Subject: Robot vacuum that also wipes, for our web shop

Hello,

We sell home appliances online and want an entry-level robot vacuum with a mop pad, for flats with hard floors and low mats. We expect 100,000 a year. It should retail at about 130 euros, so we need it for 40 euros ex works.

It has to get under furniture, so it may stand 85 mm high at most, and 340 mm across with everything that sticks out. Keep it under 2 kg. It should move at 0.25 m/s or faster, cross floor joints and door bars of 3 mm, stop at stairs, and touch furniture gently. We want 700 Pa of suction, room for 0.2 litre of dust (about 50 g), and a wiped strip at least 140 mm wide. The pad must come off for washing.

It runs on 14.4 V lithium-ion at an average of 14 W, for 90 minutes a charge, and recharges within 5 hours. Our stock adapter gives 19 V and 600 mA through a 5.5 x 2.1 mm barrel plug. IEC 60335-2-2 applies, and the battery needs its UN 38.3 report before couriers will take it.

Each one travels alone by parcel, so in its carton it must survive a 0.8 m drop on any face. Most returns of such machines come from hair round the brushes, clogged filters and tired batteries. Customers should be able to change those parts at home with one cross-head screwdriver.

The maker is a plastics moulder with its own assembly line. It buys in motors and batteries. Its moulds can have two side slides at most, and the line handles only two screw diameters.

Kind regards,
Product manager, home appliances

## Design

**What the brief comes down to**

The robot comes out at 1.65 kg, or 16.2 N. The hard cases are a 3 mm bar under the caster, a stair edge at full speed, hair at every shaft, and a parcel that lands lid down. Forty euros leaves no money for mapping, so it drives a random path, with brushed wheel motors and no encoders. Heights below run from the lid (z = 0) to the floor (z = 75).

**Fitting everything into 75 mm**

1. **Round body, wheels behind the centre.** A square front cleans corners better but catches when the robot turns. The round body is 279 mm across, and 304 mm on the diagonal, from a bristle's tip to the opposite rim. The axle lies 31.5 mm behind the centre, because on the centre line the wheel housings would run into the brush drives. The price is that the robot does not turn within its own outline, so in a tight corner it must back out first.

2. **Bin above the blower.** The stack is lid 2.5, bin with cover 42, seal gap 3.5, blower 13.5, belly wall 2.5 and ground clearance 11: 75 mm. A blower beside the bin would be lower, but its 76 mm scroll would leave only 38 mm of the bin's 114 mm width.

3. **A suction slot, no roller brush.** A roller needs a fifth geared motor and winds up hair. The slot narrows to 59 x 7 mm, 5 mm over the floor, and a soft scraper behind it holds the dirt at the mouth. The impeller's tip runs at 0.029 m x 1,257 rad/s = 36 m/s. Then ρu² is about 1,590 Pa, and 700 Pa asks for 44 % of that, which is plausible for backward-curved blades. The pleated filter stands round the intake guard, inside the bin, so it lifts out with the dust.

**Pushing without slipping**

4. **Worm and spur drive.** The wheel bay is 31.8 mm wide. A 280-size motor with its shaft is 41 mm long, so it cannot lie across for a plain spur train. It lies fore and aft, and a worm turns the drive through the corner. The ratio is 20/2 x 28/12 x 45/12 = 87.5, which at 8,310 of the motor's 9,500 rpm gives 95 rpm and 0.30 m/s on 60 mm tyres. A two-start worm, at a lead angle of 11°, lets a wheel that is forced round turn its motor instead of stripping teeth.

5. **Sprung wheels.** On fixed wheels, a 3 mm bar under the mop would use up the pad's travel and begin to take weight off the tyres. Each module swings 12.5°, about 10 mm at the axle, and rides 4.5 mm in from its outer stop. The spring (0.27 N/mm, squeezed 12.5 mm) acts on a lever of 67.2 to 45.5 mm. With the module's weight that puts 5.6 N on each tyre.
   - At a friction of 0.6 the tyres push 0.6 x 11.2 = 6.7 N. That takes 0.10 N m a wheel. The drive gives 0.106 rated and 0.30 peak, if the gears pass 55 %.
   - The caster carries 16.2 - 11.2 - 1.6 = 3.4 N. Lifting its 17 mm roller over 3 mm takes 3.4 x 1.18 = 4.0 N. The mop drags by roughly 1.3 N, so a little over 1 N is left.
   - A tyre meets the bar at arccos(27/30) = 25.8°. With both on it, the mop's drag adds 6.6°, so from a standstill they need a friction of tan 32.4° = 0.64, more than 0.6.

6. **A floating pad, no water tank.** A 0.3 litre tank, full, would bring the robot to 1.95 kg before its shell and pump, and the price rules it out as well. The customer damps the pad by hand. Its plate floats 3.5 mm on four snap hooks, and two stainless springs and its own weight press it down with about 1.6 N, so it takes little load off the tyres. Hook-and-loop tape holds the 166 mm pad.

**Sweeping, and keeping hair out**

7. **Two side brushes.** They turn opposite ways at 140 rpm and sweep toward the slot. One worm stage of 48:1 gives 0.017 N m rated and 0.078 N m at standstill, or 1.2 N at the bristle tips. The bristles' drag is still to be measured. Each hub's skirt sits in a well of the belly, and one screw frees the brush.

8. **Caster.** A barrel roller trails the swivel by 6.5 mm. A 3 mm steel pin turns in a long greased socket, and a steel washer takes the thrust.

**Walls and stairs**

9. **Bumper.** It covers about 170° of the rim, moves 3.3 mm and works two lever switches, so the controller can tell left from right. It trips at about 2.4 N, well under the tyres' push. A soft strip meets the furniture. At full speed the robot carries 0.074 J, of which the bumper's travel takes under 0.01 J; the strip's hardness and thickness have to be worked out for the rest.

10. **Stair sensors.** Three infrared sensors look down. The front one is 35 mm ahead of the caster's contact while the roller trails, which leaves 0.12 s at full speed. The side ones are at least 40 mm ahead of the wheels' contact. None looks backward, so reversing must stay short. Without encoders that is no safeguard against backing off a stair on to someone: two more sensors must look down behind the wheels, and their places, sockets and 5 V supply have to be worked out.

**Power and leads**

11. **Pack.** 14 W x 1.5 h = 21 Wh. Four 18650 cells of 1.5 Ah would hold 21.6 Wh, only 3 % more, and fall short as they age. So the cells have 2.0 Ah: 14.4 V x 2.0 Ah = 28.8 Wh. We buy a finished pack with protection, so that it comes with its transport report. A 3 A fuse sits beside it, ahead of the long lead. The charger gives 0.5 A: four hours, plus the taper at the end.

12. **Plugs that cannot do harm.** The blower's driver does not bear wrong polarity, so it alone has a five-way plug. The four brushed motors share one kind. The leads to the rear run in clips along the belly and none goes to the top shell, so once the pack is unplugged the shell lifts off without pulling a wire.

**Making 100,000 a year**

- Shells, bin, covers, wheel hubs and mop plate: injection-moulded ABS, clear for the bin. Shell walls are 2.5 mm, with 0.6° of draft on most deep walls.
- Gear cases: moulded PA6. One pair of brush cases serves both sides; the wheel cases are handed.
- Gears: moulded acetal, with a PA6 idler between two acetal gears. Worms: turned brass, pressed on the motor shafts.
- Brush hubs: moulded PP, with soft TPE arms shot on to them and over nylon tufts.
- Scraper and buffer strip: moulded TPE. Tyres: moulded rubber.
- Seals, flap and pad: die-cut. Springs: coiled.
- No mould needs more than two slides. All screws are 2.2 or 2.9 mm.
- Bought: motors, blower, pack, filter, switches, connectors, pins and bushes.

**Assembly**

1. Fit caster, scraper, throat, stair sensors and blower to the chassis.
2. Drop in the suspension springs and finished wheel modules, then screw down their covers. Build in the brush drives and bumper switches.
3. Fit jack board, switch panel, battery board and main board, and plug in the leads.
4. Close the top shell with six screws.
5. Insert the bumper springs, slide on the bumper and screw on its rim.
6. Add battery, seals, bin and lid, then mop and brushes.

For service, the lid unsnaps and the bin lifts out with its filter. The battery is behind two screws and unplugs beside its pocket.

**Check against the brief**

- Height 85 mm: met, 75.
- Width 340 mm: met, 304 on the diagonal over the bristles.
- Mass under 2 kg: met, 1.65.
- Speed 0.25 m/s: met by calculation, 0.30.
- 3 mm bars: to be tested; the caster has little push to spare. From a standstill the tyres fall short, so they need more grip or a run-up by the controller, to be settled first.
- Low mats: to be tested, with the mop on and off.
- Stairs and gentle contact: to be tested going forward. In reverse, stopping at stairs is not met: there is no rear sensor.
- Suction 700 Pa: to be tested with the bought blower.
- Dust 0.2 litre: room met by calculation. The bin has about 0.3 litre of free room, but only what lies below the inlet's mouth counts. Round filter and inlet 74 cm² are free, so a mouth 20 mm over the bin's floor would leave only 0.15 litre. It stands at 27.5 mm: 27.5 mm x 74 cm² = 0.20 litre. The flap has 10 mm to open under the cover, and a full bin buries four fifths of the filter, so the flap's opening and the suction with a full bin have to be tested.
- Wiped strip 140 mm: met, 156 mm of pile; the binding round it stands back from the floor. The pad peels off for washing.
- 90 minutes at 14 W: to be tested. The pack holds 28.8 Wh, so it can lose a quarter and still give 21 Wh.
- Recharge in 5 hours: to be tested; four hours plus taper, which has one hour left.
- Adapter: met, 5.5 x 2.1 mm socket; the pack takes at most 16.8 V x 0.5 A = 8.4 W of its 11.4 W, which leaves 3 W for the charger's losses.
- 0.8 m parcel drop: to be tested. The lid's hooks hold 16 N and the seals already push with 7 N. The 9 N left hold lid and bin (0.2 kg) to only 4 to 5 g, so an insert in the carton must press on the lid, clear of the start button. Neither is drawn yet, and their cushioning must be calculated.
- IEC 60335-2-2: to be tested. UN 38.3: the pack supplier's report is still needed.
- Parts changed with one screwdriver: met for brushes, filter and battery.
- Two slides, two screw diameters: met; the bin's mould takes one slide on each side, and screws are 2.2 and 2.9 mm.
- 100,000 a year: not shown; mould cavities and line time are still to be planned.
- 40 euros: not costed; the parts list must be priced before release. The slot without a roller, the brushed motors without encoders, the hand-damped pad and the shared brush cases serve it.

I have yet to put the rear stair sensors into the model below. They alter moulded parts, so I hold back its release for them.

design.py (build123d, millimetres) builds the pieces and their assembly, and ends with product, the parts list, where each made piece names the folder of its shop programs. Its other words: bodies: what moves as one, the first standing still; joins: how the copies of a body hold; joints: a tree, each at 0 in the pose drawn; stops: copies that meet at the end of a range; couples: gears, screws, belts and cables; followers: pushed along until they touch; springs: their two ends; cables: drawn only; order: each copy with the way it comes from, and how far; show: about six seconds of the product at work; limbs: a latch, tab or flap that bends as part of its piece; yearly: how many are made in a year; spec: the ratings, loads, sizes and flows of such a product; drives: what moves each axis; tools: tool points with their payload. Part 1 of 3:

FILE: design.py
"""Robot vacuum with two side brushes and a mop pad. It lies on its lid: the belly is up and the bumper points to -y."""
import math
from functools import cache

from build123d import *


# Mouldings and screws
WALL, THIN, RIB, DRAFT = 2.5, 1.6, 1.2, 0.6  # shells, small cases, ribs; degrees
SMALL, SMALL_PILOT, SMALL_CLEAR, SMALL_BOSS = 2.2, 1.7, 2.5, 4.8  # thread-forming screw 2.2
LARGE, LARGE_PILOT, LARGE_CLEAR, LARGE_BOSS = 2.9, 2.3, 3.2, 6.2  # thread-forming screw 2.9
BOARD_T = 1.6
LEAN = math.tan(math.radians(DRAFT))

# Body
SEAM_Z, BELLY_Z, RIDE_Z = 48, 64, 75  # the shells' seam, the belly, the floor on which it runs
REAR_R, FRONT_R, STEP_Y = 138, 124, -6  # the rear half; the front half behind the bumper; the step between them
BELLY_R, CHAMFER_Z, LEDGE_R, LEDGE_Z = 113, 49.5, 115, 55.7
DECK_R = 125
POSTS, POST_Z, POST_BORE = [(124, 19), (59.5, -99.5), (46, 77)], 24, 6.8  # housing screws of one side
VENT_PITCH, VENT_W, VENT_Y, VENT_R, VENTS = 5.8, 2.2, 90, 124, (0, 1, 2, 4, 6, 7, 8, 9)
TAIL_X, TAIL_W = 3 * VENT_PITCH, 5.2  # the mop plate's tails lie in two wide vents
MARK, MARK_L = (87, -19), 7

# Bumper
BUMPER_R, BUMPER_IN, BUMPER_Z, BUMPER_END, BUMPER_WALL, BUMPER_TRAVEL = 139.5, 128.5, 51, -12, 2.2, 3.3
RIM_IN, RIM_OUT, RIM_Z, RIM_SEAT, RIM_BEAD = 123.5, 137, 58.3, 53, (1.3, 0.7)  # the bead runs along the inner edge
RIM_BOSSES = [(133.2, -10, 4.2), (131.3, -60, 1)]  # radius, angle, web to the wall
STRIP_Z, STRIP_H, STRIP_T, STRIP_END, GROOVE_H, GROOVE_DEPTH = 37, 8, 2, -22, 4, 1
STRIP_TABS, TAB_W, TAB_H = (50, 126), 3, 2  # barbed tabs through the bumper's wall
LOBES, LOBE_D, PEG, PEG_D, PEG_TRAVEL = [(109, -60.5), (0, -123)], 16, (111, -63), 4, 4.7  # the bumper's guides; a hit on one side takes that peg further
BUMPER_SPRING_X, BUMPER_SPRING_Z, BUMPER_SPRING_Y = 21, 43, (-104, -130)  # over half of the free spring lies in its tunnel
BUMPER_SPRING_D, BUMPER_SPRING_WIRE, BUMPER_SPRING_COILS, BUMPER_SPRING_FREE = 5.6, 0.35, 14, 33  # with the switches it trips at 2.4 N
SWITCH, SWITCH_Z, FINGER, FINGER_W, FINGER_Z = (40, -112), 38, (47, -123.25), 7, 52  # microswitch, and the T-rib that presses its lever's tip and then meets the chassis
SWITCH_T, SWITCH_PITCH, SWITCH_HINGE, SWITCH_TABS, LEVER_ANGLE = 6.4, 9.5, (-8.6, 7.6), (-8, 0.8, 8), 12  # it trips at 8.8 +-0.8 from its holes; the rib goes from 11.1 to 7.8

# Gears
MODULE, PRESSURE_ANGLE, BACKLASH = 0.6, 20, 0.07  # backlash comes off each wheel
WORM_PITCH_D, WORM_L, WORM_BORE = 6, 9.5, 5 / 64 * 25.4  # the bore is a stock drill; the motor shaft's knurl bites into it
WORM_PITCH, WORM_D, WORM_ROOT = math.pi * MODULE, WORM_PITCH_D + 2 * MODULE, WORM_PITCH_D - 2.5 * MODULE
WHEEL_STARTS, BRUSH_STARTS = 2, 1  # at a lead angle of 11 degrees a wheel that is forced round turns its motor, and strips no teeth
WORM_GAP = 0.4  # the groove's width at its root
WORM_WHEEL_TEETH, PINION_TEETH, IDLER_TEETH, AXLE_TEETH, BRUSH_TEETH = 20, 12, 28, 45, 48
PINION_SHIFT, WORM_WHEEL_W = 0.3, 4  # the pinions' mates are shifted inward by as much
SHAFT_D, SHAFT_FLATS, SHAFT_PLAY, PIN_D, PIN_BORE = 6, 4.5, 0.2, 2, 2.2
AXLE_CORE, SPINDLE_CORE = 18.5, 12.5  # how far the moulded shafts are hollow
GATE_SINK, GATE_ROOM, IDLER_GATE = 0.5, 1.8, 1.9  # depth and width of the recess that keeps a gate's stub off the gear case; radius of the idler's gate

# Wheel module. Its places are (y, z); its depths run outward from the plane in which the case is split
WHEEL_D, WHEEL_W, WHEEL_X, TREAD, BLOCKS, HUB_D, STRETCH = 60, 15.5, 97, 1, 20, 52, 0.022
HUB_FLANGE, HUB_BEAD, BEAD_W = 1.2, 12.6, 8  # the tyre lies between a flange and three beads
MODULE_X, AXLE, PIVOT, SWING = 80, (31.5, 49.5), (77, 50), 12.5  # pivot and swing
MOTOR_FACE, WORM_WHEEL_Y = (48, 40), 39.5
CASE_INNER, CASE_OUTER, CASE_BOSS, PIN_L = 12.3, 4.2, 15.6, 20
CASE_LUGS = [((12.2, 44), (16, 44)), ((60, 23.5), (60, 27)), ((60, 56.5), (60, 53))]  # screw, and its root in the wall
TRUNNION_D, TRUNNION_L, TRUNNION_PLAY, BUSH_D, BUSH_L, BUSH_AT, AXLE_END = 5, 14.2, 0.1, 10, 6, 13.5, 28
SPRING_SEAT, ROOF_Z, REAR_ROOF_Z, BAY_STEP_Y = (9.8, 38), 9.9, 17.5, 55.5
WHEEL_SPRING_D, WHEEL_SPRING_WIRE, WHEEL_SPRING_COILS, WHEEL_SPRING_FREE = 9, 0.6, 8, 34  # 5.6 N on each tyre at riding height, 2.9 N when it hangs
BAY_X, BAY_Y, WELL_X, COVER_T = (63, 94.8), (2.8, 88.8), (93, 114.3), 2
COVER_SCREWS = [((78.5, -2.8), (78.5, 6)), ((57, 68), (66, 68))]  # screw, and its ear's root
EAR_D, EAR_Z, BULGE_X, BULGE_R, BULGE_WALLS = 9.6, 60, (63.4, 88.7), 18.8, (1.2, 1.8)  # flanks and crown; the gear case has 1.4 of room on each side
LEAD_WINDOW = (MODULE_X - 7, MODULE_X + 7, 76.5, 86.5)  # the motor's lead and its plug pass the roof here
LANE_X, CLIP_Y, CLIP_W, CLIP_Z = (55.4, BAY_X[0] - WALL), (2.5, 41), 4, 53.6  # the leads run under hooks along each wheel housing

# Motors: can, over its flats, length, shaft's length, boss, boss's height, tabs' length
WHEEL_MOTOR = dict(d=24.2, flats=18.3, body=30.8, shaft=10, boss=8, boss_h=2, tabs=3.5)  # size 280
BRUSH_MOTOR = dict(d=20.1, flats=15.1, body=25, shaft=19, boss=6.1, boss_h=1.6, tabs=3)  # size 130

# Side brushes
BRUSH, BRUSH_ANGLES, BRUSH_Z, BRUSH_D, BRUSH_H = (78, -63), (32, 65), 59.8, 27, 8.2  # first arm: right, left
DISH_D, DISH_Z, DISH_WELL_D, DISH_WELL_Z = 62, 61.2, 29.4, 59
ARM_ROOT, ARM_END, ARM_W, ARM_T, ARM_RISE, BRUSH_SEAT = (10.4, 2), (23.5, 8.1), 6.6, 3.8, 27, 3.5
TUFT_L, TUFT_ROOT, TUFT_SET, TUFT_SPREAD, TUFT_SPLITS = 42, (4.5, 1.4), 4, 13, (26, 15, 29, 20)
BRUSH_DRIVE_Z, BRUSH_DRIVE_TURN, BRUSH_MOTOR_Y, LUG_T = 44, 24, 15, 2
BRUSH_LUGS = [((27, 6), (22, 6)), ((2.6, 27), (6.5, 27)), ((-16.8, -11.8), (-13.5, -9.5))]

# Caster
CASTER, CASTER_TURN, TURRET_D, TURRET_Z, TRAIL = (0, -76.5), -12, 38, 54, 6.5
ROLLER_D, ROLLER_END_D, ROLLER_L, ROLLER_PIN_L = 17, 13.5, 15, 24
STEM_D, STEM_L, STEM_HEAD, SOCKET_Z, WASHER_T, TURRET_HUB_D = 3, 20, (5.5, 1.2), (36.3, 50), 0.5, 6.6  # a steel pin in a long greased socket, on a thrust washer
STEM_Z = SOCKET_Z[0] - 0.3  # under the pin's head

# Inlet, scraper, stair sensors
INLET_Y, INLET_L, INLET_W, THROAT_WALL, FLANGE_W = -26.2, 63, 11, 1.3, 7.5
NOZZLE_Z, NOZZLE_TAPER = 70, 5.5  # the throat narrows to a mouth of 59 x 7, 5 mm over the floor
THROAT_SCREW = (42.5, -30.5)
SCRAPER_Z, FOOT_T, COLLAR_D, COLLAR_H, BLADE_T = 61.6, 1.2, 4.2, 1, 1.3  # the clamp stands on its collars and squeezes the foot
BLADE_EDGE = [(60, 66.5), (31.2, 71.5)]  # the wings' edge, x and z: lower toward the brushes
LIP_W, LIP_Z, LIP_LEAN, LIP_TIP, SLIT_W = 60, (BELLY_Z + 2, RIDE_Z - 1), 1.8, 0.7, 1  # between two slits, the lip leans toward the mouth and skims the floor
SCRAPER_BACK = [(0, -8), (38, -8), (58, -27)]
SCRAPER_FRONT = [(57.5, -31), (45.5, -31), (38, -22.8), (31, -20.3), (0, -20.3)]
SCRAPER_SCREWS = [(0, -12.2), (26.5, -12.2), (-26.5, -12.2), (48, -23.5), (-48, -23.5)]
STAIR_R, STAIR_ANGLES, STAIR_Z, STAIR_SHIFT, STAIR_WINDOW = 105.5, (-90, -8.5, 188.5), 56.5, -3.5, (7, 10.4)
STAIR_BOARD, STAIR_SCREW, STAIR_PADS, STAIR_PAD_PITCH, LAMP_PITCH, LAMP_LEGS = (-5, 5, -10, 12), 5.8, 10.5, 3.6, 5.6, 2.54

# Mop
PAD_W, PAD_Y, PAD_R, PAD_Z, BACKING_T, PAD_T, BINDING_W, BINDING_Z = 166, (-7, 80), 8, 72, 1, 3, 5, (-0.7, 3.3)  # the pile stands 0.7 proud of the binding
PLATE_Z, PLATE_T, PLATE_INSET, TAPE, TAPE_Y = 68.5, 2, 3.5, (120, 20), (14, 59)
MOP_HOOKS, MOP_CATCH_Z, MOP_TRAVEL = [(52, 12), (52, 52)], 58, 3.5  # the plate floats on its hooks, and rides 1 mm in; when driving draws the wheels in, it gives way
MOP_SPRING, MOP_SPRING_Z = (46.5, sum(PAD_Y) / 2), 52
MOP_GUIDE_ROOM = 0.1  # the front hooks run in their windows and take the floor's drag
MOP_POCKET_D, MOP_POCKET_TAPER = 7.5, 3  # spring and spigot enter the wide mouth freely at the plate's full play
MOP_SPRING_D, MOP_SPRING_WIRE, MOP_SPRING_COILS, MOP_SPRING_FREE = 5.6, 0.35, 11, 22  # with the mop's weight, 1.6 N on the floor and 2 N at the end of its travel
HOOK_T, HOOK_W, HOOK_ROOM, BARB, BARB_W = 1.4, (8, 5.6), 1.15, 0.7, 5.4  # hooks taper, and have room at both ends to tilt out of their windows

# Top: lid, button, bin well, battery pocket, switch panel
LID_R, LID_Y, LID_ARC, LID_HOOKS, LID_CATCH_Z = 116, 6, ((88, -69.5), (0, -54)), [(63, -14), (56, 94)], 13
SCOOP_W, SCOOP_UNDER, SCOOP_Z = 26, 6, 14  # a fingertip gets under the lid's rear edge
BUTTON, BUTTON_SIZE, BUTTON_FLANGE_Z, BUTTON_PLAY, BUZZER = (0, -88), (30, 22, 15), 6, 0.5, (-22, -99)
TACT_H, TACT_TRAVEL, BUTTON_STOPS, OVERTRAVEL = 7.3, 0.25, [(9.5, BUTTON[1])], 0.45  # the board gives by the overtravel, at about 20 N
BIN_W, BIN_Y, BIN_R, BIN_Z, BIN_WALL, BIN_PLAY = 113.6, (-39.3, 66.8), 19, (4.2, 44.5), 2, 0.7
BIN_CATCH = (BIN_W / 2 - BIN_WALL - 0.2, sum(BIN_Y) / 2, 7.2)  # the barbs on the cover's lip
WELL_FLOOR, SEAL_T, SEAL_W = (45.6, 47.9), 5, 5
TOWER_D, TOWER_Z, TOWER_BORE, CHIMNEY_Z, FLAP_T, FLAP_PEGS = 54, 35.5, 43.6, 15, 0.5, [(18, -13.5), (-18, -13.5)]  # 0.2 litre of the bin lies below the chimney's mouth
FILTER_D, FILTER_BORE, FILTER_H, FILTER_END, FILTER_SQUEEZE, PLEATS, PLEAT_T = 56, 45, 25, 1.5, 0.4, 60, 0.4  # 140 cm2 of pleats pass 5 l/s at 0.36 m/s
MESH_D, MESH_T, CAP_D, CAP_T, CAP_Z = 56.8, 0.3, 58, 2, TOWER_Z - FILTER_H + FILTER_SQUEEZE  # the filter's sleeve, and the underside of the frame's cap
LEG_W, LEG_T, LEG_CATCH, LEG_BARB_W, LEG_Z = 20, 1.9, 0.6, 16, TOWER_Z + THIN  # two curved legs hold with about 15 N by ramps of 60 degrees
FLAP_PEG_D, FLAP_CLAMP_T = 3.2, 2
FAN, FAN_D, FAN_EARS, FAN_EAR_Z, GUARD_D, GUARD_Z = (0, 32), 76, [(-36, 23), (37, -22)], 54, 38, 24.5
FAN_TABS = [(-FAN_D / 2 + 1, y) for y in (-10, -6)]
PACK, PACK_Y, PACK_Z, PACK_SCREW, HATCH_Z = (69, 37, 37), 89.5, 7, (42, 101), 6.5
PACK_SOCKET, NICHE, NICHE_Z = (-43, 89.3), (-48, -30, 82, 96.6), 17.5  # the pack unplugs in a niche beside its pocket, from a board on the chassis
PANEL_ANGLE, PANEL_R, PANEL_T, PANEL_W, PANEL_Z, FRAME_W, FRAME_Z, PORT_X, PORT_Z = 27, 130.5, 1.8, 37, (24, 48.3), 32, (26, 47.8), 7.5, 37

# Boards, in their own frames
MAIN_Z, MAIN_OUTLINE, MAIN_HOLES, STOP_HOLE = 33, [(56, -46.5), (56, -91), (44, -99), (26, -107)], [(51.5, -51), (51.5, -86)], 4
JST = {  # series of sockets: pitch, body past the outer pins, its two faces, its height, height with the plug, hole, amperes
    "ZH": dict(pitch=1.5, end=1.5, faces=(-1.3, 2.2), high=4.5, mated=5.6, hole=0.73, amps=1),
    "PH": dict(pitch=2, end=1.95, faces=(-1.7, 2.8), high=6, mated=8, hole=0.75, amps=2),
    "XH": dict(pitch=2.5, end=2.45, faces=(-2.35, 3.4), high=7, mated=9.8, hole=1, amps=3)}
KINDS = {  # series and ways. On the main board only leads that can be swapped without harm share a kind; the blower's driver bears no wrong polarity, and has its own
    "Two-way": ("PH", 2), "Three-way": ("PH", 3), "Four-way": ("PH", 4), "Five-way": ("PH", 5), "Battery": ("XH", 3), "Supply": ("XH", 2), "Signal": ("ZH", 2)}
SOCKETS = {  # place, turn, kind
    "left wheel": ((41, -51), 0, "Two-way"), "battery": ((29, -51), 0, "Battery"), "fan": ((14, -51), 0, "Five-way"),
    "charger": ((-17, -51), 0, "Four-way"), "main switch": ((-29, -51), 0, "Supply"), "right wheel": ((-41, -51), 0, "Two-way"),
    "left brush": ((51.5, -61), 90, "Two-way"), "left stair": ((51.5, -74), 90, "Three-way"), "right brush": ((-51.5, -61), 90, "Two-way"), "right stair": ((-51.5, -74), 90, "Three-way"),
    "left bumper": ((35, -95), 0, "Signal"), "right bumper": ((-35, -95), 0, "Signal"), "front stair": ((-17, -102), 0, "Three-way")}
PACK_BOARD_Z, PACK_BOARD_OUTLINE, PACK_BOARD_HOLES = 23.6, (38.4, 60, 83, 102.5), [(56.5, 86.5), (56.5, 99)]
PACK_HEADER, PACK_PADS = ((-PACK_SOCKET[0], PACK_SOCKET[1]), 90, "Battery"), [(50.3, PACK_SOCKET[1] + 4.2 * k) for k in (-1, 0, 1)]
JACK_Z, JACK_OUTLINE = 45.1, [(14, 130.3), (-2, 130.3), (-2, 114, 1), (-12, 114), (-12, 99), (6.5, 99), (14, 114)]
JACK_AT, JACK_SCREW, JACK_SOCKET, JACK_TABS = (PORT_X, 116.6), (-8, 103), ((1.5, 103.5), 0, "Two-way"), [(0, 0, 0), (0, -6, 0), (4.7, -3, 90)]


# Outlines and simple bodies

def polar(r, angle):
    return r * math.cos(math.radians(angle)), r * math.sin(math.radians(angle))


def both(places):
    """Places of the right side and their mirror images."""
    return [*places, *((-x, y) for x, y in places if x)]


def symmetric(half):
    """A whole outline from the corners of its right half."""
    return [*half, *((-x, y) for x, y in reversed(half) if x)]


def rect(x0, x1, y0, y1, r=0, grow=0):
    with BuildSketch() as s:
        with Locations(((x0 + x1) / 2, (y0 + y1) / 2)):
            if r + grow > 0 and r:
                RectangleRounded(x1 - x0 + 2 * grow, y1 - y0 + 2 * grow, r + grow)
            else:
                Rectangle(x1 - x0 + 2 * grow, y1 - y0 + 2 * grow)
    return s.sketch


def discs(d, *places):
    with BuildSketch() as s:
        with Locations(*(places or [(0, 0)])):
            Circle(d / 2)
    return s.sketch


def slot(a, b, width):
    with BuildSketch() as s:
        SlotCenterPoint(((a[0] + b[0]) / 2, (a[1] + b[1]) / 2), b, width)
    return s.sketch


def outline(corners, grow=0):
    """A polygon; a corner (x, y, r) is rounded."""
    with BuildSketch() as s:
        with BuildLine():
            Polyline(*(c[:2] for c in corners), close=True)
        make_face()
        for x, y, r in (c for c in corners if len(c) > 2):
            fillet(s.vertices().sort_by_distance((x, y, 0))[0], r)
        if grow:
            offset(amount=grow, kind=Kind.INTERSECTION)
    return s.sketch


def hull(circles, grow=0):
    """The outline round (centre, radius) circles, given counter-clockwise."""
    rings = [(Vector(c), r + grow) for c, r in circles]
    normals = []
    for (a, ra), (b, rb) in zip(rings, rings[1:] + rings[:1]):
        normals.append((b - a).normalized().rotate(Axis.Z, -math.degrees(math.acos((ra - rb) / (b - a).length))))
    with BuildSketch() as s:
        with BuildLine():
            for k, (c, r) in enumerate(rings):
                after, after_r = rings[(k + 1) % len(rings)]
                ThreePointArc(c + normals[k - 1] * r, c + (normals[k] - normals[k - 1]).normalized().rotate(Axis.Z, -90) * r, c + normals[k] * r)
                Line(c + normals[k] * r, after + normals[k] * after_r)
        make_face()
    return s.sketch


def straight(sketch, z0, z1, plane=Plane.XY):
    with BuildPart() as p:
        extrude(plane.offset(z0) * sketch, z1 - z0, dir=plane.z_dir)
    return p.part


def drafted(sketch, z0, z1, angle=DRAFT):
    """A sketch extruded from z0 to z1, where it is narrower by its draft."""
    with BuildPart() as p:
        for face in sketch.faces():
            body = straight(face, z0, z1).solid()
            sides = [f for f in body.faces() if abs(f.normal_at().Z) < 0.5]
            add(body.draft(sides, Plane((0, 0, z0), z_dir=(0, 0, z1 - z0)), angle))
    return p.part


def turned(corners):
    """A profile of (r, z) revolved about z."""
    with BuildPart() as p:
        revolve(Plane.XZ * outline(corners), Axis.Z)
    return p.part


def rod(d, a, b):
    return Solid.make_cylinder(d / 2, (Vector(b) - Vector(a)).length, Plane(a, z_dir=Vector(b) - Vector(a)))


def paired(*bodies):
    """Bodies of the right side and their mirror images."""
    return [*bodies, *(b.mirror(Plane.YZ) for b in bodies)]


def mirrored(body, plane):
    with BuildPart() as p:
        add(body.mirror(plane))
    return p.part


def pilots(d, places, z0, z1):
    """Cored holes for thread-forming screws, with a lead-in at z0."""
    way, r = math.copysign(1, z1 - z0), d / 2
    hole = turned([(0, z0 - way), (r + 0.3, z0 - way), (r + 0.3, z0), (r, z0 + 0.4 * way), (r - abs(z1 - z0) * math.tan(math.radians(0.5)), z1), (0, z1)])
    return [Pos(*place) * hole for place in places]


def barb(x, y, catch_z, way=1):
    """On a face at x. It catches 0.5 under an edge at catch_z by a ramp of 45 degrees, which lets go under a hand's pull."""
    side = [(-0.6, -0.3), (-0.1, -0.3), (BARB, 0.5), (BARB, 0.9), (-0.3, 2.8), (-0.6, 2.8)]
    return straight(outline([(x + out, catch_z + up * way) for out, up in side]), -y - BARB_W / 2, -y + BARB_W / 2, Plane.XZ)


def barb_room(x, y):
    """Where the mould's steel passes to a barb."""
    return rect(x - 0.3, x + BARB + 1.5, y - BARB_W / 2, y + BARB_W / 2)


def hook(x, y, root_z, catch_z):
    """A tapered snap hook whose arm has its barbed face at x."""
    way, (root, tip) = math.copysign(1, catch_z - root_z), (w / 2 for w in HOOK_W)
    low, high = root_z - way, catch_z + 3 * way
    with BuildPart() as p:
        add(drafted(rect(x - HOOK_T, x, y - 2 * root, y + 2 * root), low, high))
        add(straight(outline([(y - root, low), (y + root, low), (y + tip, high), (y - tip, high)]), x - 2 * HOOK_T, x + 1, SIDE_VIEW), mode=Mode.INTERSECT)
        add(barb(x, y, catch_z, way))
    return p.part


def hook_window(x, y, grow=0, room=HOOK_ROOM):
    return rect(x - HOOK_T - 1.2, x + 0.2, y - HOOK_W[0] / 2 - room, y + HOOK_W[0] / 2 + room, grow=grow)


def mop_windows(grow=0):
    front, rear = MOP_HOOKS
    return hook_window(*front, grow, MOP_GUIDE_ROOM), hook_window(*rear, grow)


def jst(kind):
    """The sizes of a kind of socket, and its ways."""
    series, ways = KINDS[kind]
    return JST[series], ways


def socket_outline(kind, grow=0):
    size, ways = jst(kind)
    half = size["pitch"] * (ways - 1) / 2 + size["end"]
    return rect(-half, half, *size["faces"], grow=grow)


def inlet(grow=0):
    return slot((-(INLET_L - INLET_W) / 2, INLET_Y), ((INLET_L - INLET_W) / 2, INLET_Y), INLET_W + 2 * grow)


def bin_outline(grow=0):
    return rect(-BIN_W / 2, BIN_W / 2, *BIN_Y, BIN_R, grow)


def pitch_r(teeth):
    return MODULE * teeth / 2


def gear_outline(teeth, shift=0):
    """Involute teeth, the first on +x."""
    pitch, angle = pitch_r(teeth), math.radians(PRESSURE_ANGLE)
    base, root, tip = pitch * math.cos(angle), pitch - (1.25 - shift) * MODULE, pitch + (1 + shift) * MODULE
    thick = MODULE * (math.pi / 2 + 2 * shift * math.tan(angle)) - BACKLASH
    half = lambda r: math.degrees(thick / (2 * pitch) + math.tan(angle) - angle - math.tan(math.acos(base / r)) + math.acos(base / r))
    start, step = max(base, root), 360 / teeth
    flank = [(r, half(r)) for r in (start, (start + tip) / 2, tip)]
    with BuildSketch() as s:
        edges = []
        for at in (k * step for k in range(teeth)):
            for side in (-1, 1):
                edges.append(Edge.make_three_point_arc(*(polar(r, at + side * a) for r, a in flank)))
                if start > root:
                    edges.append(Edge.make_line(polar(root, at + side * half(start)), polar(start, at + side * half(start))))
            edges.append(Edge.make_line(polar(tip, at - half(tip)), polar(tip, at + half(tip))))
            edges.append(Edge.make_line(polar(root, at + half(start)), polar(root, at + step - half(start))))
        make_face(edges)
    return s.sketch


def helix_twist(teeth, starts):
    """How far the teeth of a worm's wheel turn across its width: they lie at the worm's lead angle."""
    return math.degrees(WORM_WHEEL_W * starts * MODULE / WORM_PITCH_D / pitch_r(teeth))


def helical_teeth(teeth, starts):
    """A worm's wheel about z = 0, right-handed."""
    twist = helix_twist(teeth, starts)
    section = Pos(0, 0, -WORM_WHEEL_W / 2) * Rot(0, 0, -twist / 2) * gear_outline(teeth).face()
    return Solid.extrude_linear_with_rotation(section, (0, 0, -WORM_WHEEL_W / 2), (0, 0, WORM_WHEEL_W), twist)


def flatted(d, flats):
    with BuildSketch() as s:
        Circle(d / 2)
        Rectangle(flats, d + 1, mode=Mode.INTERSECT)
    return s.sketch


def meet(a, ra, b, rb):
    """The point ra from a and rb from b, left of the line from a to b."""
    a, b = Vector(a), Vector(b)
    span = (b - a).length
    p = a + (b - a).normalized().rotate(Axis.Z, math.degrees(math.acos((ra * ra + span * span - rb * rb) / (2 * ra * span)))) * ra
    return p.X, p.Y


WORM_WHEEL = (WORM_WHEEL_Y, MOTOR_FACE[1] - WORM_PITCH_D / 2 - pitch_r(WORM_WHEEL_TEETH))
IDLER = meet(WORM_WHEEL, pitch_r(PINION_TEETH + IDLER_TEETH), AXLE, pitch_r(PINION_TEETH + AXLE_TEETH))
BRUSH_WORM_X = pitch_r(BRUSH_TEETH) + WORM_PITCH_D / 2
RIM_SCREWS = both([polar(r, angle) for r, angle, _ in RIM_BOSSES])
SWITCH_SCREWS = both([(SWITCH[0] + s * SWITCH_PITCH / 2, SWITCH[1]) for s in (-1, 1)])
STAIRS = [Rot(0, 0, a) * Pos(STAIR_R, 0) for a in STAIR_ANGLES]
STAIR_SCREWS = [tuple((place * Pos(0, STAIR_SCREW)).position)[:2] for place in STAIRS]
BRUSH_DRIVE = Pos(*BRUSH, BRUSH_DRIVE_Z) * Rot(0, 0, BRUSH_DRIVE_TURN)
BRUSH_SCREWS = both([tuple((BRUSH_DRIVE * Pos(*lug)).position)[:2] for lug, _ in BRUSH_LUGS])
FAN_SCREWS = [(FAN[0] + x, FAN[1] + y) for x, y in FAN_EARS]
PANEL = Rot(0, 0, -PANEL_ANGLE)
JACK_BOARD = PANEL * Pos(0, 0, JACK_Z) * Rot(0, 180, 0)
JACK_BOSS = tuple((JACK_BOARD * Pos(*JACK_SCREW)).position)[:2]
MAIN_BOARD = Pos(0, 0, MAIN_Z) * Rot(0, 180, 0)
TACT_TOP = MAIN_Z - BOARD_T - TACT_H
PACK_BOARD = Pos(0, 0, PACK_BOARD_Z) * Rot(0, 180, 0)
PACK_BOSSES = [(-x, y) for x, y in PACK_BOARD_HOLES]
PACK_PLUG = PACK_BOARD * Pos(*PACK_HEADER[0], BOARD_T) * Rot(0, 0, PACK_HEADER[1])
SIDE_VIEW = Plane.YZ  # sketches of (y, z), extruded along x


# Chassis

@cache
def chassis_skin(inset):
    """The chassis's outside, or a room that far inside it which is open toward the lid."""
    low, top = (0 if inset else SEAM_Z), BELLY_Z - inset
    with BuildPart() as skin:
        add(turned([(0, low), (REAR_R - inset, low), (REAR_R - inset, CHAMFER_Z - 0.55 * inset, 2.6 - inset), (BELLY_R + 1 - 0.28 * inset, top, 8), (0, top)]))
        add(drafted(rect(-150, 150, STEP_Y - 0.5 + inset, 150), 0, BELLY_Z + 1), mode=Mode.INTERSECT)
        add(turned([(0, low), (FRONT_R - inset + LEAN * (SEAM_Z - low), low), (FRONT_R - inset - LEAN * (LEDGE_Z - inset - SEAM_Z), LEDGE_Z - inset, 3 - inset), (LEDGE_R - 0.8 * inset, LEDGE_Z - inset), (BELLY_R - 0.8 * inset, top, 3 - inset), (0, top)]))
        add(drafted(discs(LOBE_D - 2 * inset + 2 * LEAN * (SEAM_Z - low), *both(LOBES)), low, LEDGE_Z - inset))
        add(paired(drafted(rect(BAY_X[0], BAY_X[1] + WALL, 40, BAY_Y[1] + WALL, grow=-inset), SEAM_Z + 1, top)))  # platforms behind the wheels
    return skin.part


@cache
def wheel_bay(grow):
    """The housing of the right wheel module, open toward the belly."""
    top, drum, r = BELLY_Z + 0.5, (AXLE[0] + 0.7, AXLE[1] - 9), WHEEL_D / 2 + 1.6 + grow
    with BuildSketch() as arch:
        with BuildLine():
            ThreePointArc((drum[0] - r, drum[1]), (drum[0], drum[1] - r), (drum[0] + r, drum[1]))
            Polyline((drum[0] + r, drum[1]), (drum[0] + r + 0.3, top), (drum[0] - r - 0.3, top), (drum[0] - r, drum[1]))
        make_face()
    with BuildPart() as bay:
        add(straight(arch.sketch, WELL_X[0] - 5, WELL_X[1] + 5, SIDE_VIEW))
        add(drafted(rect(*WELL_X, -10, 80, grow=grow), top, 0), mode=Mode.INTERSECT)
        add(drafted(rect(*BAY_X, BAY_Y[0], BAY_STEP_Y, grow=grow), top, ROOF_Z - grow))
        add(drafted(rect(*BAY_X, *BAY_Y, grow=grow), top, PIVOT[1] - TRUNNION_D / 2 - TRUNNION_PLAY - grow))  # its floor carries the trunnions
        add(drafted(rect(MODULE_X - 11.8, MODULE_X + 11.8, 40, BAY_Y[1], grow=grow), top, REAR_ROOF_Z - grow))
        add([drafted(slot(screw, root, EAR_D + 0.5 + 2 * grow), top, EAR_Z - grow) for screw, root in COVER_SCREWS])
    return bay.part


@cache
def chassis_pockets(grow):
    """All that is sunk into the belly, grown by a wall's thickness."""
    top, well = BELLY_Z + 0.5, DISH_WELL_D / 2 + grow
    dish = turned([(0, DISH_WELL_Z - grow), (well, DISH_WELL_Z - grow), (well + 0.1, DISH_Z - grow), (DISH_D / 2 + grow, BELLY_Z + 0.1 - grow), (DISH_D / 2 + grow, top), (0, top)])
    scraper = symmetric([*SCRAPER_BACK, *SCRAPER_FRONT[:2], (40.5, INLET_Y), (0, INLET_Y)])
    return [*paired(wheel_bay(grow), Pos(*BRUSH) * dish),
            drafted(discs(TURRET_D + 1.6 + 2 * grow, CASTER), top, TURRET_Z - grow), drafted(discs(TURRET_HUB_D + 1.4 + 1.6 * grow, CASTER), TURRET_Z + 0.5, SOCKET_Z[1] - grow),
            drafted(discs(MOP_POCKET_D + 1.4 * grow, *both([MOP_SPRING])), top, MOP_SPRING_Z - 0.7 * grow, MOP_POCKET_TAPER),
            straight(outline([c for c in scraper if c[0]], 0.2 + grow), SCRAPER_Z - grow, top),
            drafted(discs(POST_BORE + 1.4 * grow, *both(POSTS)), top, POST_Z + 2 - grow * 2 / WALL)]


def stair_window(grow=0):
    return rect(-STAIR_WINDOW[0] / 2, STAIR_WINDOW[0] / 2, STAIR_SHIFT - STAIR_WINDOW[1] / 2, STAIR_SHIFT + STAIR_WINDOW[1] / 2, 1.2, grow)


def spring_channel():
    """The channel in which the right bumper spring lies. A rib of the top shell closes it."""
    x, y, half, mouth = BUMPER_SPRING_X, BUMPER_SPRING_Y[0], BUMPER_SPRING_D / 2 + 0.3, -FRONT_R + 6
    top = BUMPER_SPRING_Z - half
    with BuildPart() as channel:
        add(drafted(rect(x - half - 1.5, x + half + 1.5, mouth, y + 1.5), BELLY_Z, top))
        add(drafted(rect(x - half, x + half, mouth - 2, y), top, BELLY_Z), mode=Mode.SUBTRACT)
        add(drafted(rect(x - 0.75, x + 0.75, mouth, y + 1), BELLY_Z, BUMPER_SPRING_Z + half))
    return channel.part


def clip_blade(y, reach=0):
    """Where the mould's steel passes the belly to the underside of a lead clip."""
    return drafted(rect(LANE_X[0], LANE_X[1] - 1.2, y - CLIP_W / 2 - 0.4, y + CLIP_W / 2 + 0.4), BELLY_Z + 1, CLIP_Z - reach)


def lead_clip(y):
    """A post with a finger toward the right wheel housing. The wires slip past its tip one by one."""
    with BuildPart() as clip:
        add([drafted(rect(LANE_X[0] - THIN, LANE_X[0] + 0.3, y - CLIP_W / 2, y + CLIP_W / 2), BELLY_Z - 0.5, CLIP_Z - THIN),
             straight(rect(LANE_X[0] - 1, LANE_X[1] - 1.5, y - CLIP_W / 2 + 0.2, y + CLIP_W / 2 - 0.2), CLIP_Z - THIN, CLIP_Z)])
    return clip.part


def panel_post():
    """One of the two grooved posts that take the switch panel."""
    edge = PANEL_W / 2
    with BuildPart() as post:
        add(drafted(rect(edge - 1.8, edge + 1.7, PANEL_R - 1.6, PANEL_R + PANEL_T + 1.5), BELLY_Z - 8, 33))
        add(drafted(rect(edge - 3, edge + 0.3, PANEL_R - 0.3, PANEL_R + PANEL_T + 0.3), 33, PANEL_Z[1]), mode=Mode.SUBTRACT)
    return post.part


@cache
def make_chassis():
    floor, root = BELLY_Z - WALL, BELLY_Z - 0.5
    flange_z, bore = WELL_FLOOR[1] + THIN, STEM_D / 2 + 0.1
    cover_screws = both([screw for screw, _ in COVER_SCREWS])
    with BuildPart() as lip:  # locates the top shell
        add(turned([(REAR_R - WALL - 1.5, SEAM_Z - 2.5), (REAR_R - WALL - 0.5, SEAM_Z - 2.5), (REAR_R - WALL - 0.25, SEAM_Z - 1.8), (REAR_R - WALL - 0.25, SEAM_Z + 4), (REAR_R - WALL - 1.6, SEAM_Z + 4)]))
        add(straight(rect(-150, 150, -150, 2), 0, BELLY_Z), mode=Mode.SUBTRACT)
        add(straight(PANEL * rect(-PANEL_W / 2 - 4, PANEL_W / 2 + 4, 0, 150), 0, BELLY_Z), mode=Mode.SUBTRACT)
    with BuildPart() as inside:  # everything on the inner side
        add(chassis_pockets(WALL))
        add([lip.part, drafted(inlet(THROAT_WALL + WALL), root, flange_z),
             drafted(discs(STEM_D + 4.4, CASTER), SOCKET_Z[1] - 1, SOCKET_Z[0]),
             *(drafted(Pos(*CASTER) * Rot(0, 0, a) * rect(-TURRET_D / 2 - 2, TURRET_D / 2 + 2, -0.8, 0.8), TURRET_Z - 1, SOCKET_Z[0] + 5) for a in (0, 90)),
             drafted(discs(SMALL_BOSS + 0.2, *both([THROAT_SCREW])), root, flange_z),
             drafted(discs(SMALL_BOSS + 0.2, *SCRAPER_SCREWS), root, 52.5),
             drafted(discs(LARGE_BOSS + 0.2, *cover_screws), root, 49.5), *paired(*(drafted(slot(*ear, 5), root, 49.5) for ear in COVER_SCREWS)),
             drafted(discs(LARGE_BOSS + 0.2, *FAN_SCREWS), root, FAN_EAR_Z),
             drafted(discs(SMALL_BOSS + 0.3, *BRUSH_SCREWS), root, BRUSH_DRIVE_Z + LUG_T),
             drafted(discs(SMALL_BOSS + 0.3, *SWITCH_SCREWS), root, SWITCH_Z + SWITCH_T),
             drafted(discs(SMALL_BOSS + 0.5, *both(MAIN_HOLES)), root, MAIN_Z),
             drafted(discs(STOP_HOLE - 0.4, *both(BUTTON_STOPS)), TURRET_Z - 1, TACT_TOP + TACT_TRAVEL + OVERTRAVEL),
             drafted(discs(SMALL_BOSS + 0.3, JACK_BOSS), root, JACK_Z),
             *(drafted(Pos(*JACK_BOSS) * gusset, root, JACK_Z + 1) for gusset in (rect(-8, 8, -0.8, 0.8), rect(-0.5, 1.1, -12, 0))),
             drafted(discs(SMALL_BOSS + 0.6, *PACK_BOSSES), root, PACK_BOARD_Z), drafted(slot(*PACK_BOSSES, 1.9), root, PACK_BOARD_Z + 1),
             drafted(slot(PACK_BOSSES[1], (-PACK_BOARD_OUTLINE[0] - 2, PACK_BOSSES[1][1]), 1.9), root, PACK_BOARD_Z),  # bears the push on the pack's plug
             drafted(discs(SMALL_BOSS + 0.2, *STAIR_SCREWS), root, STAIR_Z),
             *(drafted(place * stair_window(1.4), root, STAIR_Z) for place in STAIRS),
             *paired(spring_channel(), *map(lead_clip, CLIP_Y), *(drafted(window, root, MOP_CATCH_Z) for window in mop_windows(1.5))),
             *(PANEL * post for post in paired(panel_post()))])
        add(chassis_skin(WALL / 2), mode=Mode.INTERSECT)
    jaw_y, stop_y = TRUNNION_D / 2 + TRUNNION_PLAY, FINGER[1] + BUMPER_TRAVEL + 0.05
    with BuildPart() as chassis:
        add(chassis_skin(0))
        add(chassis_skin(WALL), mode=Mode.SUBTRACT)
        add([inside.part, *paired(drafted(rect(FINGER[0] - 0.8, FINGER[0] + 0.8, stop_y, stop_y + 6.5), SEAM_Z, FINGER_Z + 0.5))])  # the bumper's stops
        add(chassis_pockets(0), mode=Mode.SUBTRACT)
        # Jaws for the trunnions and a spigot for each suspension spring
        add(paired(*(drafted(rect(*x, *sorted((PIVOT[0] + s * jaw_y, PIVOT[0] + s * (jaw_y + 1.5)))), PIVOT[1] - 3.5, BELLY_Z - COVER_T)
                     for x in ((BAY_X[0] - 0.5, MODULE_X - 11.8), (MODULE_X + 11.8, BAY_X[1] + 0.5)) for s in (-1, 1)),
                   Pos(MODULE_X, SPRING_SEAT[0], ROOF_Z) * turned([(2.2, -1), (3.5, -1), (3.4, 2.4), (3.1, 3), (2.3, 3)])))
        vents = [(k * VENT_PITCH, VENT_W) for k in VENTS] + [(TAIL_X, TAIL_W + 0.6)]
        add([straight(rect(s * x - w / 2, s * x + w / 2, VENT_Y, math.sqrt(VENT_R**2 - x**2), 0.8), 53, BELLY_Z + 1) for x, w in vents for s in ((-1, 1) if x else (1,))], mode=Mode.SUBTRACT)
        add([drafted(inlet(THROAT_WALL + 0.2), flange_z - 0.1, BELLY_Z + 1),
             Pos(*CASTER) * turned([(0, STEM_Z), (bore + 0.7, STEM_Z), (bore, SOCKET_Z[0] + 0.4), (bore, TURRET_Z), (0, TURRET_Z)]),
             straight(discs(SHAFT_D + 1, *both([BRUSH])), DISH_WELL_Z - 4, BELLY_Z),
             straight(discs(LARGE_CLEAR, *both(POSTS)), POST_Z - 1, POST_Z + 3),
             straight(slot((MARK[0] - MARK_L / 2, MARK[1]), (MARK[0] + MARK_L / 2, MARK[1]), 1.2), BELLY_Z - 0.5, BELLY_Z + 1),
             *(drafted(place * stair_window(), STAIR_Z - 0.1, BELLY_Z + 1) for place in STAIRS),
             *paired(straight(slot((PEG[0], PEG[1] + 0.2), (PEG[0], PEG[1] + PEG_TRAVEL - 0.2), PEG_D + 0.4), LEDGE_Z - 3, LEDGE_Z + 1),
                     straight(rect(*LEAD_WINDOW, 2), REAR_ROOF_Z - 3, REAR_ROOF_Z + 1), *map(clip_blade, CLIP_Y),
                     *(drafted(window, MOP_CATCH_Z - 0.1, BELLY_Z + 1) for window in mop_windows()))], mode=Mode.SUBTRACT)
        add([drafted(place * rect(-4, 4, STAIR_SHIFT - 0.7, STAIR_SHIFT + 0.7), floor + 1.5, STAIR_Z) for place in STAIRS])  # shades lamp from receiver, down to their board
        add([*pilots(SMALL_PILOT, SCRAPER_SCREWS, SCRAPER_Z, 54), *pilots(LARGE_PILOT, cover_screws, EAR_Z, 51.2), *pilots(LARGE_PILOT, FAN_SCREWS, FAN_EAR_Z, floor + 0.6),
             *pilots(SMALL_PILOT, BRUSH_SCREWS, BRUSH_DRIVE_Z + LUG_T, 56), *pilots(SMALL_PILOT, SWITCH_SCREWS, SWITCH_Z + SWITCH_T, LEDGE_Z - WALL),
             *pilots(SMALL_PILOT, both(MAIN_HOLES), MAIN_Z, MAIN_Z + 15), *pilots(SMALL_PILOT, [JACK_BOSS], JACK_Z, JACK_Z + 14),
             *pilots(SMALL_PILOT, PACK_BOSSES, PACK_BOARD_Z, PACK_BOARD_Z + 10), *pilots(SMALL_PILOT, both([THROAT_SCREW]), flange_z, flange_z + 9),
             *pilots(SMALL_PILOT, STAIR_SCREWS, STAIR_Z, floor + 0.4)], mode=Mode.SUBTRACT)
    return chassis.part


# Top shell, lid and what sits in them

@cache
def shell_skin(inset):
    """The top shell's outside, or a room that far inside it which is open toward the belly."""
    top = SEAM_Z + 2 * bool(inset)
    with BuildPart() as skin:
        add(turned([(0, inset), (REAR_R - 0.5 - inset, inset, REAR_R - DECK_R - 0.5 - inset), (REAR_R - inset, top), (0, top)]))
        add(drafted(rect(-150, 150, STEP_Y + inset, 150), SEAM_Z + 3, -1), mode=Mode.INTERSECT)
        add(turned([(0, inset), (FRONT_R - 0.5 - inset, inset, 3.5 - inset), (FRONT_R - inset, top), (0, top)]))
    return skin.part


def lid_outline(grow=0):
    (x, y), (_, crown) = LID_ARC
    r = (x * x + (crown - y) ** 2) / (2 * (crown - y))
    with BuildSketch() as s:
        with Locations((0, LID_Y)):
            Circle(LID_R + grow)
        with Locations((0, crown - r)):
            Circle(r - grow, mode=Mode.SUBTRACT)
    return s.sketch


def pack_outline(grow=0):
    return rect(-PACK[0] / 2, PACK[0] / 2, PACK_Y - PACK[1] / 2, PACK_Y + PACK[1] / 2, 0.4, grow)


def hatch_outline(grow=0):
    with BuildSketch() as s:
        add(rect(-PACK[0] / 2 - 3, PACK[0] / 2 + 3, PACK_Y - PACK[1] / 2 - 0.7, PACK_Y + PACK[1] / 2 + 3, 3, grow))
        add([slot((-PACK_SCREW[0], PACK_SCREW[1]), PACK_SCREW, 8 + 2 * grow), rect(NICHE[0] - 2, NICHE[1], NICHE[2] - 1.5, PACK_SCREW[1] + 2, 3, grow)])
    return s.sketch


def button_outline(grow=0):
    back, front, deep = (v / 2 for v in BUTTON_SIZE)
    return hull([((front - 4, 4 - deep), 4), ((back - 3, deep - 3), 3), ((3 - back, deep - 3), 3), ((4 - front, 4 - deep), 4)], grow)


@cache
def shell_pockets(grow):
    """All that is sunk into the deck, grown by a wall's thickness."""
    return [straight(lid_outline(0.3 + grow), -0.5, WALL + grow),
            drafted(rect(-SCOOP_W / 2, SCOOP_W / 2, LID_Y + LID_R - SCOOP_UNDER, REAR_R + 10, 6, grow), -0.5, SCOOP_Z + grow),  # finger scoop, open to the rear
            drafted(bin_outline(BIN_PLAY + grow), 0.5, WELL_FLOOR[0] + grow),
            drafted(hatch_outline(0.3 + grow), 0.5, HATCH_Z + grow),
            drafted(pack_outline(0.8 + grow), HATCH_Z - 1, PACK_Z + PACK[2] + grow),
            drafted(rect(*NICHE, 1, grow), HATCH_Z - 1, NICHE_Z + grow)]


@cache
def make_top_shell():
    wall, half = WELL_FLOOR[1] - WELL_FLOOR[0], BUMPER_SPRING_D / 2 + 0.4
    with BuildPart() as inside:
        add(shell_pockets(wall))
        add([drafted(discs(LARGE_BOSS + 0.5, *both(POSTS)), 1, POST_Z), drafted(discs(SMALL_BOSS + 0.2, *both([PACK_SCREW])), HATCH_Z, HATCH_Z + 9.5),
             drafted(Pos(*BUTTON) * button_outline(1.8), 1, BUTTON_FLANGE_Z),
             *paired(*(drafted(hook_window(*place, 1.5), 1, LID_CATCH_Z) for place in LID_HOOKS),
                     drafted(rect(BUMPER_SPRING_X - 0.9, BUMPER_SPRING_X + 0.9, -FRONT_R, MAIN_OUTLINE[-1][1] - 1.5), 1, BUMPER_SPRING_Z))])  # closes the spring's channel
        add(shell_skin(WALL / 2), mode=Mode.INTERSECT)
    with BuildPart() as seam:  # the lid's circle runs on round the button's panel
        add(straight(discs(2 * LID_R + 0.6, (0, LID_Y)), -1, 0.4))
        add(straight(discs(2 * LID_R - 1.4, (0, LID_Y)), -1, 0.4), mode=Mode.SUBTRACT)
        add(straight(rect(-150, 150, LID_ARC[0][1] + 5, 150), -1, 1), mode=Mode.SUBTRACT)
    with BuildPart() as shell:
        add(shell_skin(0))
        add(shell_skin(WALL), mode=Mode.SUBTRACT)
        add(inside.part)
        add([*shell_pockets(0), seam.part], mode=Mode.SUBTRACT)
        add([straight(discs(TOWER_D + 2 * SEAL_W + 3, FAN), WELL_FLOOR[0] - 1, SEAM_Z), straight(inlet(SEAL_W + 0.6), WELL_FLOOR[0] - 1, SEAM_Z),
             PACK_PLUG * straight(socket_outline(PACK_HEADER[2], 0.8), 0, PACK_BOARD_Z - NICHE_Z), straight(discs(SMALL_BOSS + 0.6, *both([THROAT_SCREW])), WELL_FLOOR[0] - 1, SEAM_Z),
             drafted(Pos(*BUTTON) * button_outline(0.35), BUTTON_FLANGE_Z + 0.1, -1),
             straight(Pos(*BUZZER) * discs(2, (0, 0), *(polar(4, a) for a in range(0, 360, 60))), -1, WALL + 1),
             drafted(PANEL * rect(-FRAME_W / 2 - 0.45, FRAME_W / 2 + 0.45, PANEL_R, 145), SEAM_Z + 1, FRAME_Z[0] - 0.2),
             *paired(drafted(rect(BUMPER_SPRING_X - half, BUMPER_SPRING_X + half, -130, -105), SEAM_Z + 1, BUMPER_SPRING_Z - half),
                     drafted(rect(SWITCH[0] - 11, SWITCH[0] + 11.5, -130, -105), SEAM_Z + 1, SWITCH_Z - 2.4),
                     *(drafted(hook_window(*place), LID_CATCH_Z + 0.1, 0) for place in LID_HOOKS)),
             *pilots(LARGE_PILOT, both(POSTS), POST_Z, WALL), *pilots(SMALL_PILOT, both([PACK_SCREW]), HATCH_Z, HATCH_Z + 8.3)], mode=Mode.SUBTRACT)
    return shell.part


def make_lid():
    with BuildPart() as lid:
        extrude(lid_outline(), WALL)
        fillet(lid.edges().filter_by(Axis.Z), 1.5)
        chamfer(lid.edges().group_by(Axis.Z)[0], 0.4)
        add(paired(*(hook(*place, WALL, LID_CATCH_Z) for place in LID_HOOKS)))
    return lid.part

def make_button():
    """Cap and light guide. Its flange keeps it in the shell; its blade presses the switch, and then lands on two posts of the chassis."""
    back, half = BUTTON_FLANGE_Z + 1.4, BUTTON_STOPS[0][0] + 1.4
    with BuildPart() as button:
        add(drafted(button_outline(), BUTTON_FLANGE_Z, 0.4))
        fillet(button.edges().group_by(Axis.Z)[0], 0.8)
        add(straight(button_outline(1.5), BUTTON_FLANGE_Z, back))
        add(drafted(button_outline(-1.5), back, 2), mode=Mode.SUBTRACT)
        add([drafted(rect(-half, half, -0.9, 0.9), back, TACT_TOP - BUTTON_PLAY), drafted(rect(-half - 2, half + 2, -0.9, 0.9), back, 1.5, -DRAFT),
             drafted(rect(-0.9, 0.9, -3, 3), 1.5, TACT_TOP - BUTTON_PLAY)])
    return button.part


def make_battery_cover():
    with BuildPart() as cover:
        extrude(hatch_outline(), COVER_T)
        with Locations(*both([PACK_SCREW])):
            Hole(SMALL_CLEAR / 2)
        add([straight(rect(-28, 28, y - 0.6, y + 0.6), COVER_T, COVER_T + PACK_Z - HATCH_Z) for y in (PACK_Y - 9, PACK_Y + 9)])  # ribs on the pack
    return cover.part


def make_switch_panel():
    """x runs along the wall, y toward the lid, z outward."""
    edge = -JACK_Z
    with BuildPart() as panel:
        extrude(rect(-PANEL_W / 2, PANEL_W / 2, -PANEL_Z[1], -PANEL_Z[0], 1), PANEL_T)
        frame = (-FRAME_W / 2, FRAME_W / 2, -FRAME_Z[1], -FRAME_Z[0])
        add(drafted(rect(*frame), PANEL_T, PANEL_T + 4.4))
        add(drafted(rect(*frame, grow=-1.4), PANEL_T + 4.4, PANEL_T), mode=Mode.SUBTRACT)
        add([straight(rect(-15, 2, edge - 1.4, edge - 0.1), -1.5, 0), straight(rect(-1.6, 2, edge + BOARD_T + 0.1, edge + BOARD_T + 1.4), -1.5, 0),
             straight(rect(-15.8, -14.15, edge - 1.4, edge + BOARD_T + 1.4), -2.5, 0)])  # slot and side stop for the jack board
        add([straight(discs(10.6, (-PORT_X, -PORT_Z)), -1, 3),  # for the grip of a 5.5 x 2.1 barrel plug
             straight(rect(PORT_X - 4.25, PORT_X + 4.25, -PORT_Z - 6.85, -PORT_Z + 6.85), -1, 3)], mode=Mode.SUBTRACT)  # rocker's cut-out 13.5 x 8.5
    return panel.part


# Bumper

def front_of(y, z0=0, z1=BELLY_Z):
    return drafted(rect(-160, 160, -160, y), z0, z1)


def bumper_r(z):
    """The bumper's outer radius at a height."""
    return BUMPER_R - (BUMPER_Z - z) * math.tan(math.radians(1))


@cache
def bumper_skin(inset):
    top, shoulder = BUMPER_Z + 4 * bool(inset), 1.2 + inset
    return turned([(0, shoulder), (bumper_r(shoulder) - inset, shoulder, 10 - inset), (bumper_r(top) - inset, top, *([] if inset else [1.2])), (0, top)])


def tab_slots(grow, inner=BUMPER_WALL + 0.4):
    """The ways of the buffer strip's tabs, from the front to that far inside the bumper's face."""
    room = turned([(bumper_r(STRIP_Z) - inner, 0), (BUMPER_R + 5, 0), (BUMPER_R + 5, BUMPER_Z), (bumper_r(STRIP_Z) - inner, BUMPER_Z)])
    return paired(*(straight(rect(x - TAB_W / 2, x + TAB_W / 2, -160, 0, grow=grow), STRIP_Z - TAB_H / 2 - grow, STRIP_Z + TAB_H / 2 + grow) & room for x in STRIP_TABS))


@cache
def make_bumper():
    guide, far = SEAM_Z - 0.3, BUMPER_R + 3
    x, y, half = BUMPER_SPRING_X, BUMPER_SPRING_Y[1], BUMPER_SPRING_D / 2 + 0.3
    rib = lambda inner, angle, width=1: drafted(Rot(0, 0, angle) * rect(inner, far, -width / 2, width / 2), guide, 0, -DRAFT)
    with BuildPart() as ribs:
        for lobe in both(LOBES):  # T-shaped ribs run under the chassis's lobes
            inner, angle = math.hypot(*lobe) + LOBE_D / 2 - 1.8, math.degrees(math.atan2(lobe[1], lobe[0]))
            add([rib(inner + 0.5, angle), drafted(Rot(0, 0, angle) * rect(inner, inner + RIB, -3, 3), guide, 0, -DRAFT)])
        add(paired(*(rib(*boss) for boss in RIM_BOSSES)))
        add(drafted(discs(SMALL_BOSS - 0.4, *RIM_SCREWS), RIM_SEAT, 0, -DRAFT))
        seat = [(x - half - 1, y + 2), (x - half - 1, y - 1), (x + half + 1, y - 1), (x + half + 1, y + 2), (x + half, y + 2), (x + half, y), (x - half, y), (x - half, y + 2)]
        add(paired(drafted(outline(seat), guide, 0, -DRAFT), drafted(rect(x - 0.5, x + 0.5, -far, y - 0.5), guide, 0, -DRAFT),
                   drafted(rect(FINGER[0] - 0.5, FINGER[0] + 0.5, -far, FINGER[1] - 0.5), guide, 0, -DRAFT),
                   drafted(rect(FINGER[0] - FINGER_W / 2, FINGER[0] + FINGER_W / 2, FINGER[1] - THIN, FINGER[1]), FINGER_Z, 0, -DRAFT)))
        add(bumper_skin(BUMPER_WALL / 2), mode=Mode.INTERSECT)
    floor = bumper_r(STRIP_Z) - GROOVE_DEPTH
    with BuildPart() as groove:
        add(turned([(floor, STRIP_Z - GROOVE_H / 2), (far, STRIP_Z - GROOVE_H / 2), (far, STRIP_Z + GROOVE_H / 2), (floor, STRIP_Z + GROOVE_H / 2)]))
        add(straight(rect(-160, 160, -160, STRIP_END + 0.2), 0, BELLY_Z), mode=Mode.INTERSECT)
    with BuildPart() as bumper:
        add(bumper_skin(0))
        add([bumper_skin(BUMPER_WALL), straight(discs(2 * BUMPER_IN - 0.4), 0, 10)], mode=Mode.SUBTRACT)
        add(front_of(BUMPER_END + 0.5), mode=Mode.INTERSECT)
        add(ribs.part)
        add([groove.part, *tab_slots(0.1), *pilots(SMALL_PILOT, RIM_SCREWS, RIM_SEAT, RIM_SEAT - 15)], mode=Mode.SUBTRACT)
    return bumper.part


def make_bumper_rim():
    under, low, (wide, high) = LEDGE_Z + 0.3, BUMPER_Z - 2, RIM_BEAD
    with BuildPart() as rim:
        add(turned([(RIM_IN, under), (RIM_IN + 0.05, RIM_Z + high, 0.4), (RIM_IN + wide, RIM_Z + high, 0.4), (RIM_IN + wide + 0.2, RIM_Z), (RIM_OUT - 0.1, RIM_Z - 0.5, 3.5), (RIM_OUT, low), (RIM_OUT - 1.5, low), (RIM_OUT - 1.6, under, 0.7)]))
        add(front_of(BUMPER_END, low, BELLY_Z), mode=Mode.INTERSECT)
        add([drafted(discs(SMALL_BOSS + 2.2, *RIM_SCREWS), under + 0.4, RIM_SEAT),
             *(Pos(*place) * turned([(0, under + 0.4), (PEG_D / 2, under + 0.4), (PEG_D / 2, under - 3), (PEG_D / 2 - 0.5, under - 4), (0, under - 4)]) for place in both([PEG]))])
        add([drafted(discs(SMALL_BOSS, *RIM_SCREWS), RIM_Z + 1, RIM_SEAT + THIN), straight(discs(SMALL_CLEAR, *RIM_SCREWS), RIM_SEAT - 1, RIM_Z),
             straight(rect(-6, 6, -RIM_OUT + 3, -RIM_OUT + 10, 2), RIM_Z - 0.8, RIM_Z + 1)], mode=Mode.SUBTRACT)  # the flat in the middle
    return rim.part


def make_buffer_strip():
    low, high, foot = STRIP_Z - STRIP_H / 2, STRIP_Z + STRIP_H / 2, GROOVE_H / 2 + 0.04
    face, floor = bumper_r(STRIP_Z) + STRIP_T, bumper_r(STRIP_Z) - GROOVE_DEPTH - 0.03
    wall, neck = bumper_r(STRIP_Z) - BUMPER_WALL - 0.05, TAB_H / 2
    half = [(floor + 0.5, neck), (wall, neck), (wall, neck + 0.7), (wall - 0.5, neck + 0.7), (wall - 2, neck - 0.3)]
    arrow = turned([(r, STRIP_Z + s * z) for s in (1, -1) for r, z in half[::s]])
    with BuildPart() as strip:
        add(turned([(floor, STRIP_Z - foot), (bumper_r(STRIP_Z - foot), STRIP_Z - foot), (bumper_r(low), low), (face - 0.1, low, 1), (face, STRIP_Z), (face - 0.1, high, 1),
                    (bumper_r(high), high), (bumper_r(STRIP_Z + foot), STRIP_Z + foot), (floor, STRIP_Z + foot)]))
        add(straight(rect(-160, 160, -160, STRIP_END), 0, BELLY_Z), mode=Mode.INTERSECT)
        add(paired(*(arrow & straight(rect(x - TAB_W / 2, x + TAB_W / 2, -160, 0), 0, BELLY_Z) for x in STRIP_TABS)))
    return strip.part


def coil(d, wire, length):
    with BuildPart() as spring:
        with BuildSketch():
            Circle(d / 2)
            Circle(d / 2 - wire, mode=Mode.SUBTRACT)
        extrude(amount=length)
    return spring.part


def make_bumper_spring():
    return coil(BUMPER_SPRING_D, BUMPER_SPRING_WIRE, BUMPER_SPRING_Y[0] - BUMPER_SPRING_Y[1])


def make_mop_spring():
    return coil(MOP_SPRING_D, MOP_SPRING_WIRE, PLATE_Z - MOP_SPRING_Z)


def make_suspension_spring():
    return coil(WHEEL_SPRING_D, WHEEL_SPRING_WIRE, SPRING_SEAT[1] - ROOF_Z)


# Wheel modules. The case's x and y are the robot's y and z

def gear_room(grow=0):
    return hull([(WORM_WHEEL, pitch_r(WORM_WHEEL_TEETH) + MODULE + 0.4), (AXLE, pitch_r(AXLE_TEETH) + MODULE + 0.5), (IDLER, pitch_r(IDLER_TEETH) + MODULE + 0.6)], grow)


def motor_room(grow=0):
    (y, z), m = MOTOR_FACE, WHEEL_MOTOR
    return rect(y - 0.1, y + m["body"] + 0.2, z - m["d"] / 2 - 0.15, z + m["d"] / 2 + 0.15, grow=grow)


def wheel_case_body(depth, grow):
    """Gear and motor housing of one half, lying at +z; depth is that of its gear room."""
    deep = WHEEL_MOTOR["flats"] / 2 + 0.05
    neck = rect(AXLE[0] + 3, MOTOR_FACE[0] - 0.5, WORM_WHEEL[1] - 2, AXLE[1] + 2)
    return [drafted(gear_room(grow), 0, depth + grow), drafted(motor_room(grow), 0, deep + grow), drafted(neck, 0, min(depth, deep) + grow)]


def wheel_case_ports(more=0):
    """Notches for the motor's two bosses and its tabs."""
    (y, z), m = MOTOR_FACE, WHEEL_MOTOR
    rear = y + m["body"]
    return [rod(m["boss"] + 0.1 + more, (y - 3, z, 0), (y + 1, z, 0)), rod(m["boss"] + 0.2 + more, (rear - 1, z, 0), (rear + 3, z, 0)),
            *(rod(3.6 + more, (rear - 1, z + s * m["d"] / 3, 0), (rear + 3, z + s * m["d"] / 3, 0)) for s in (-1, 1))]
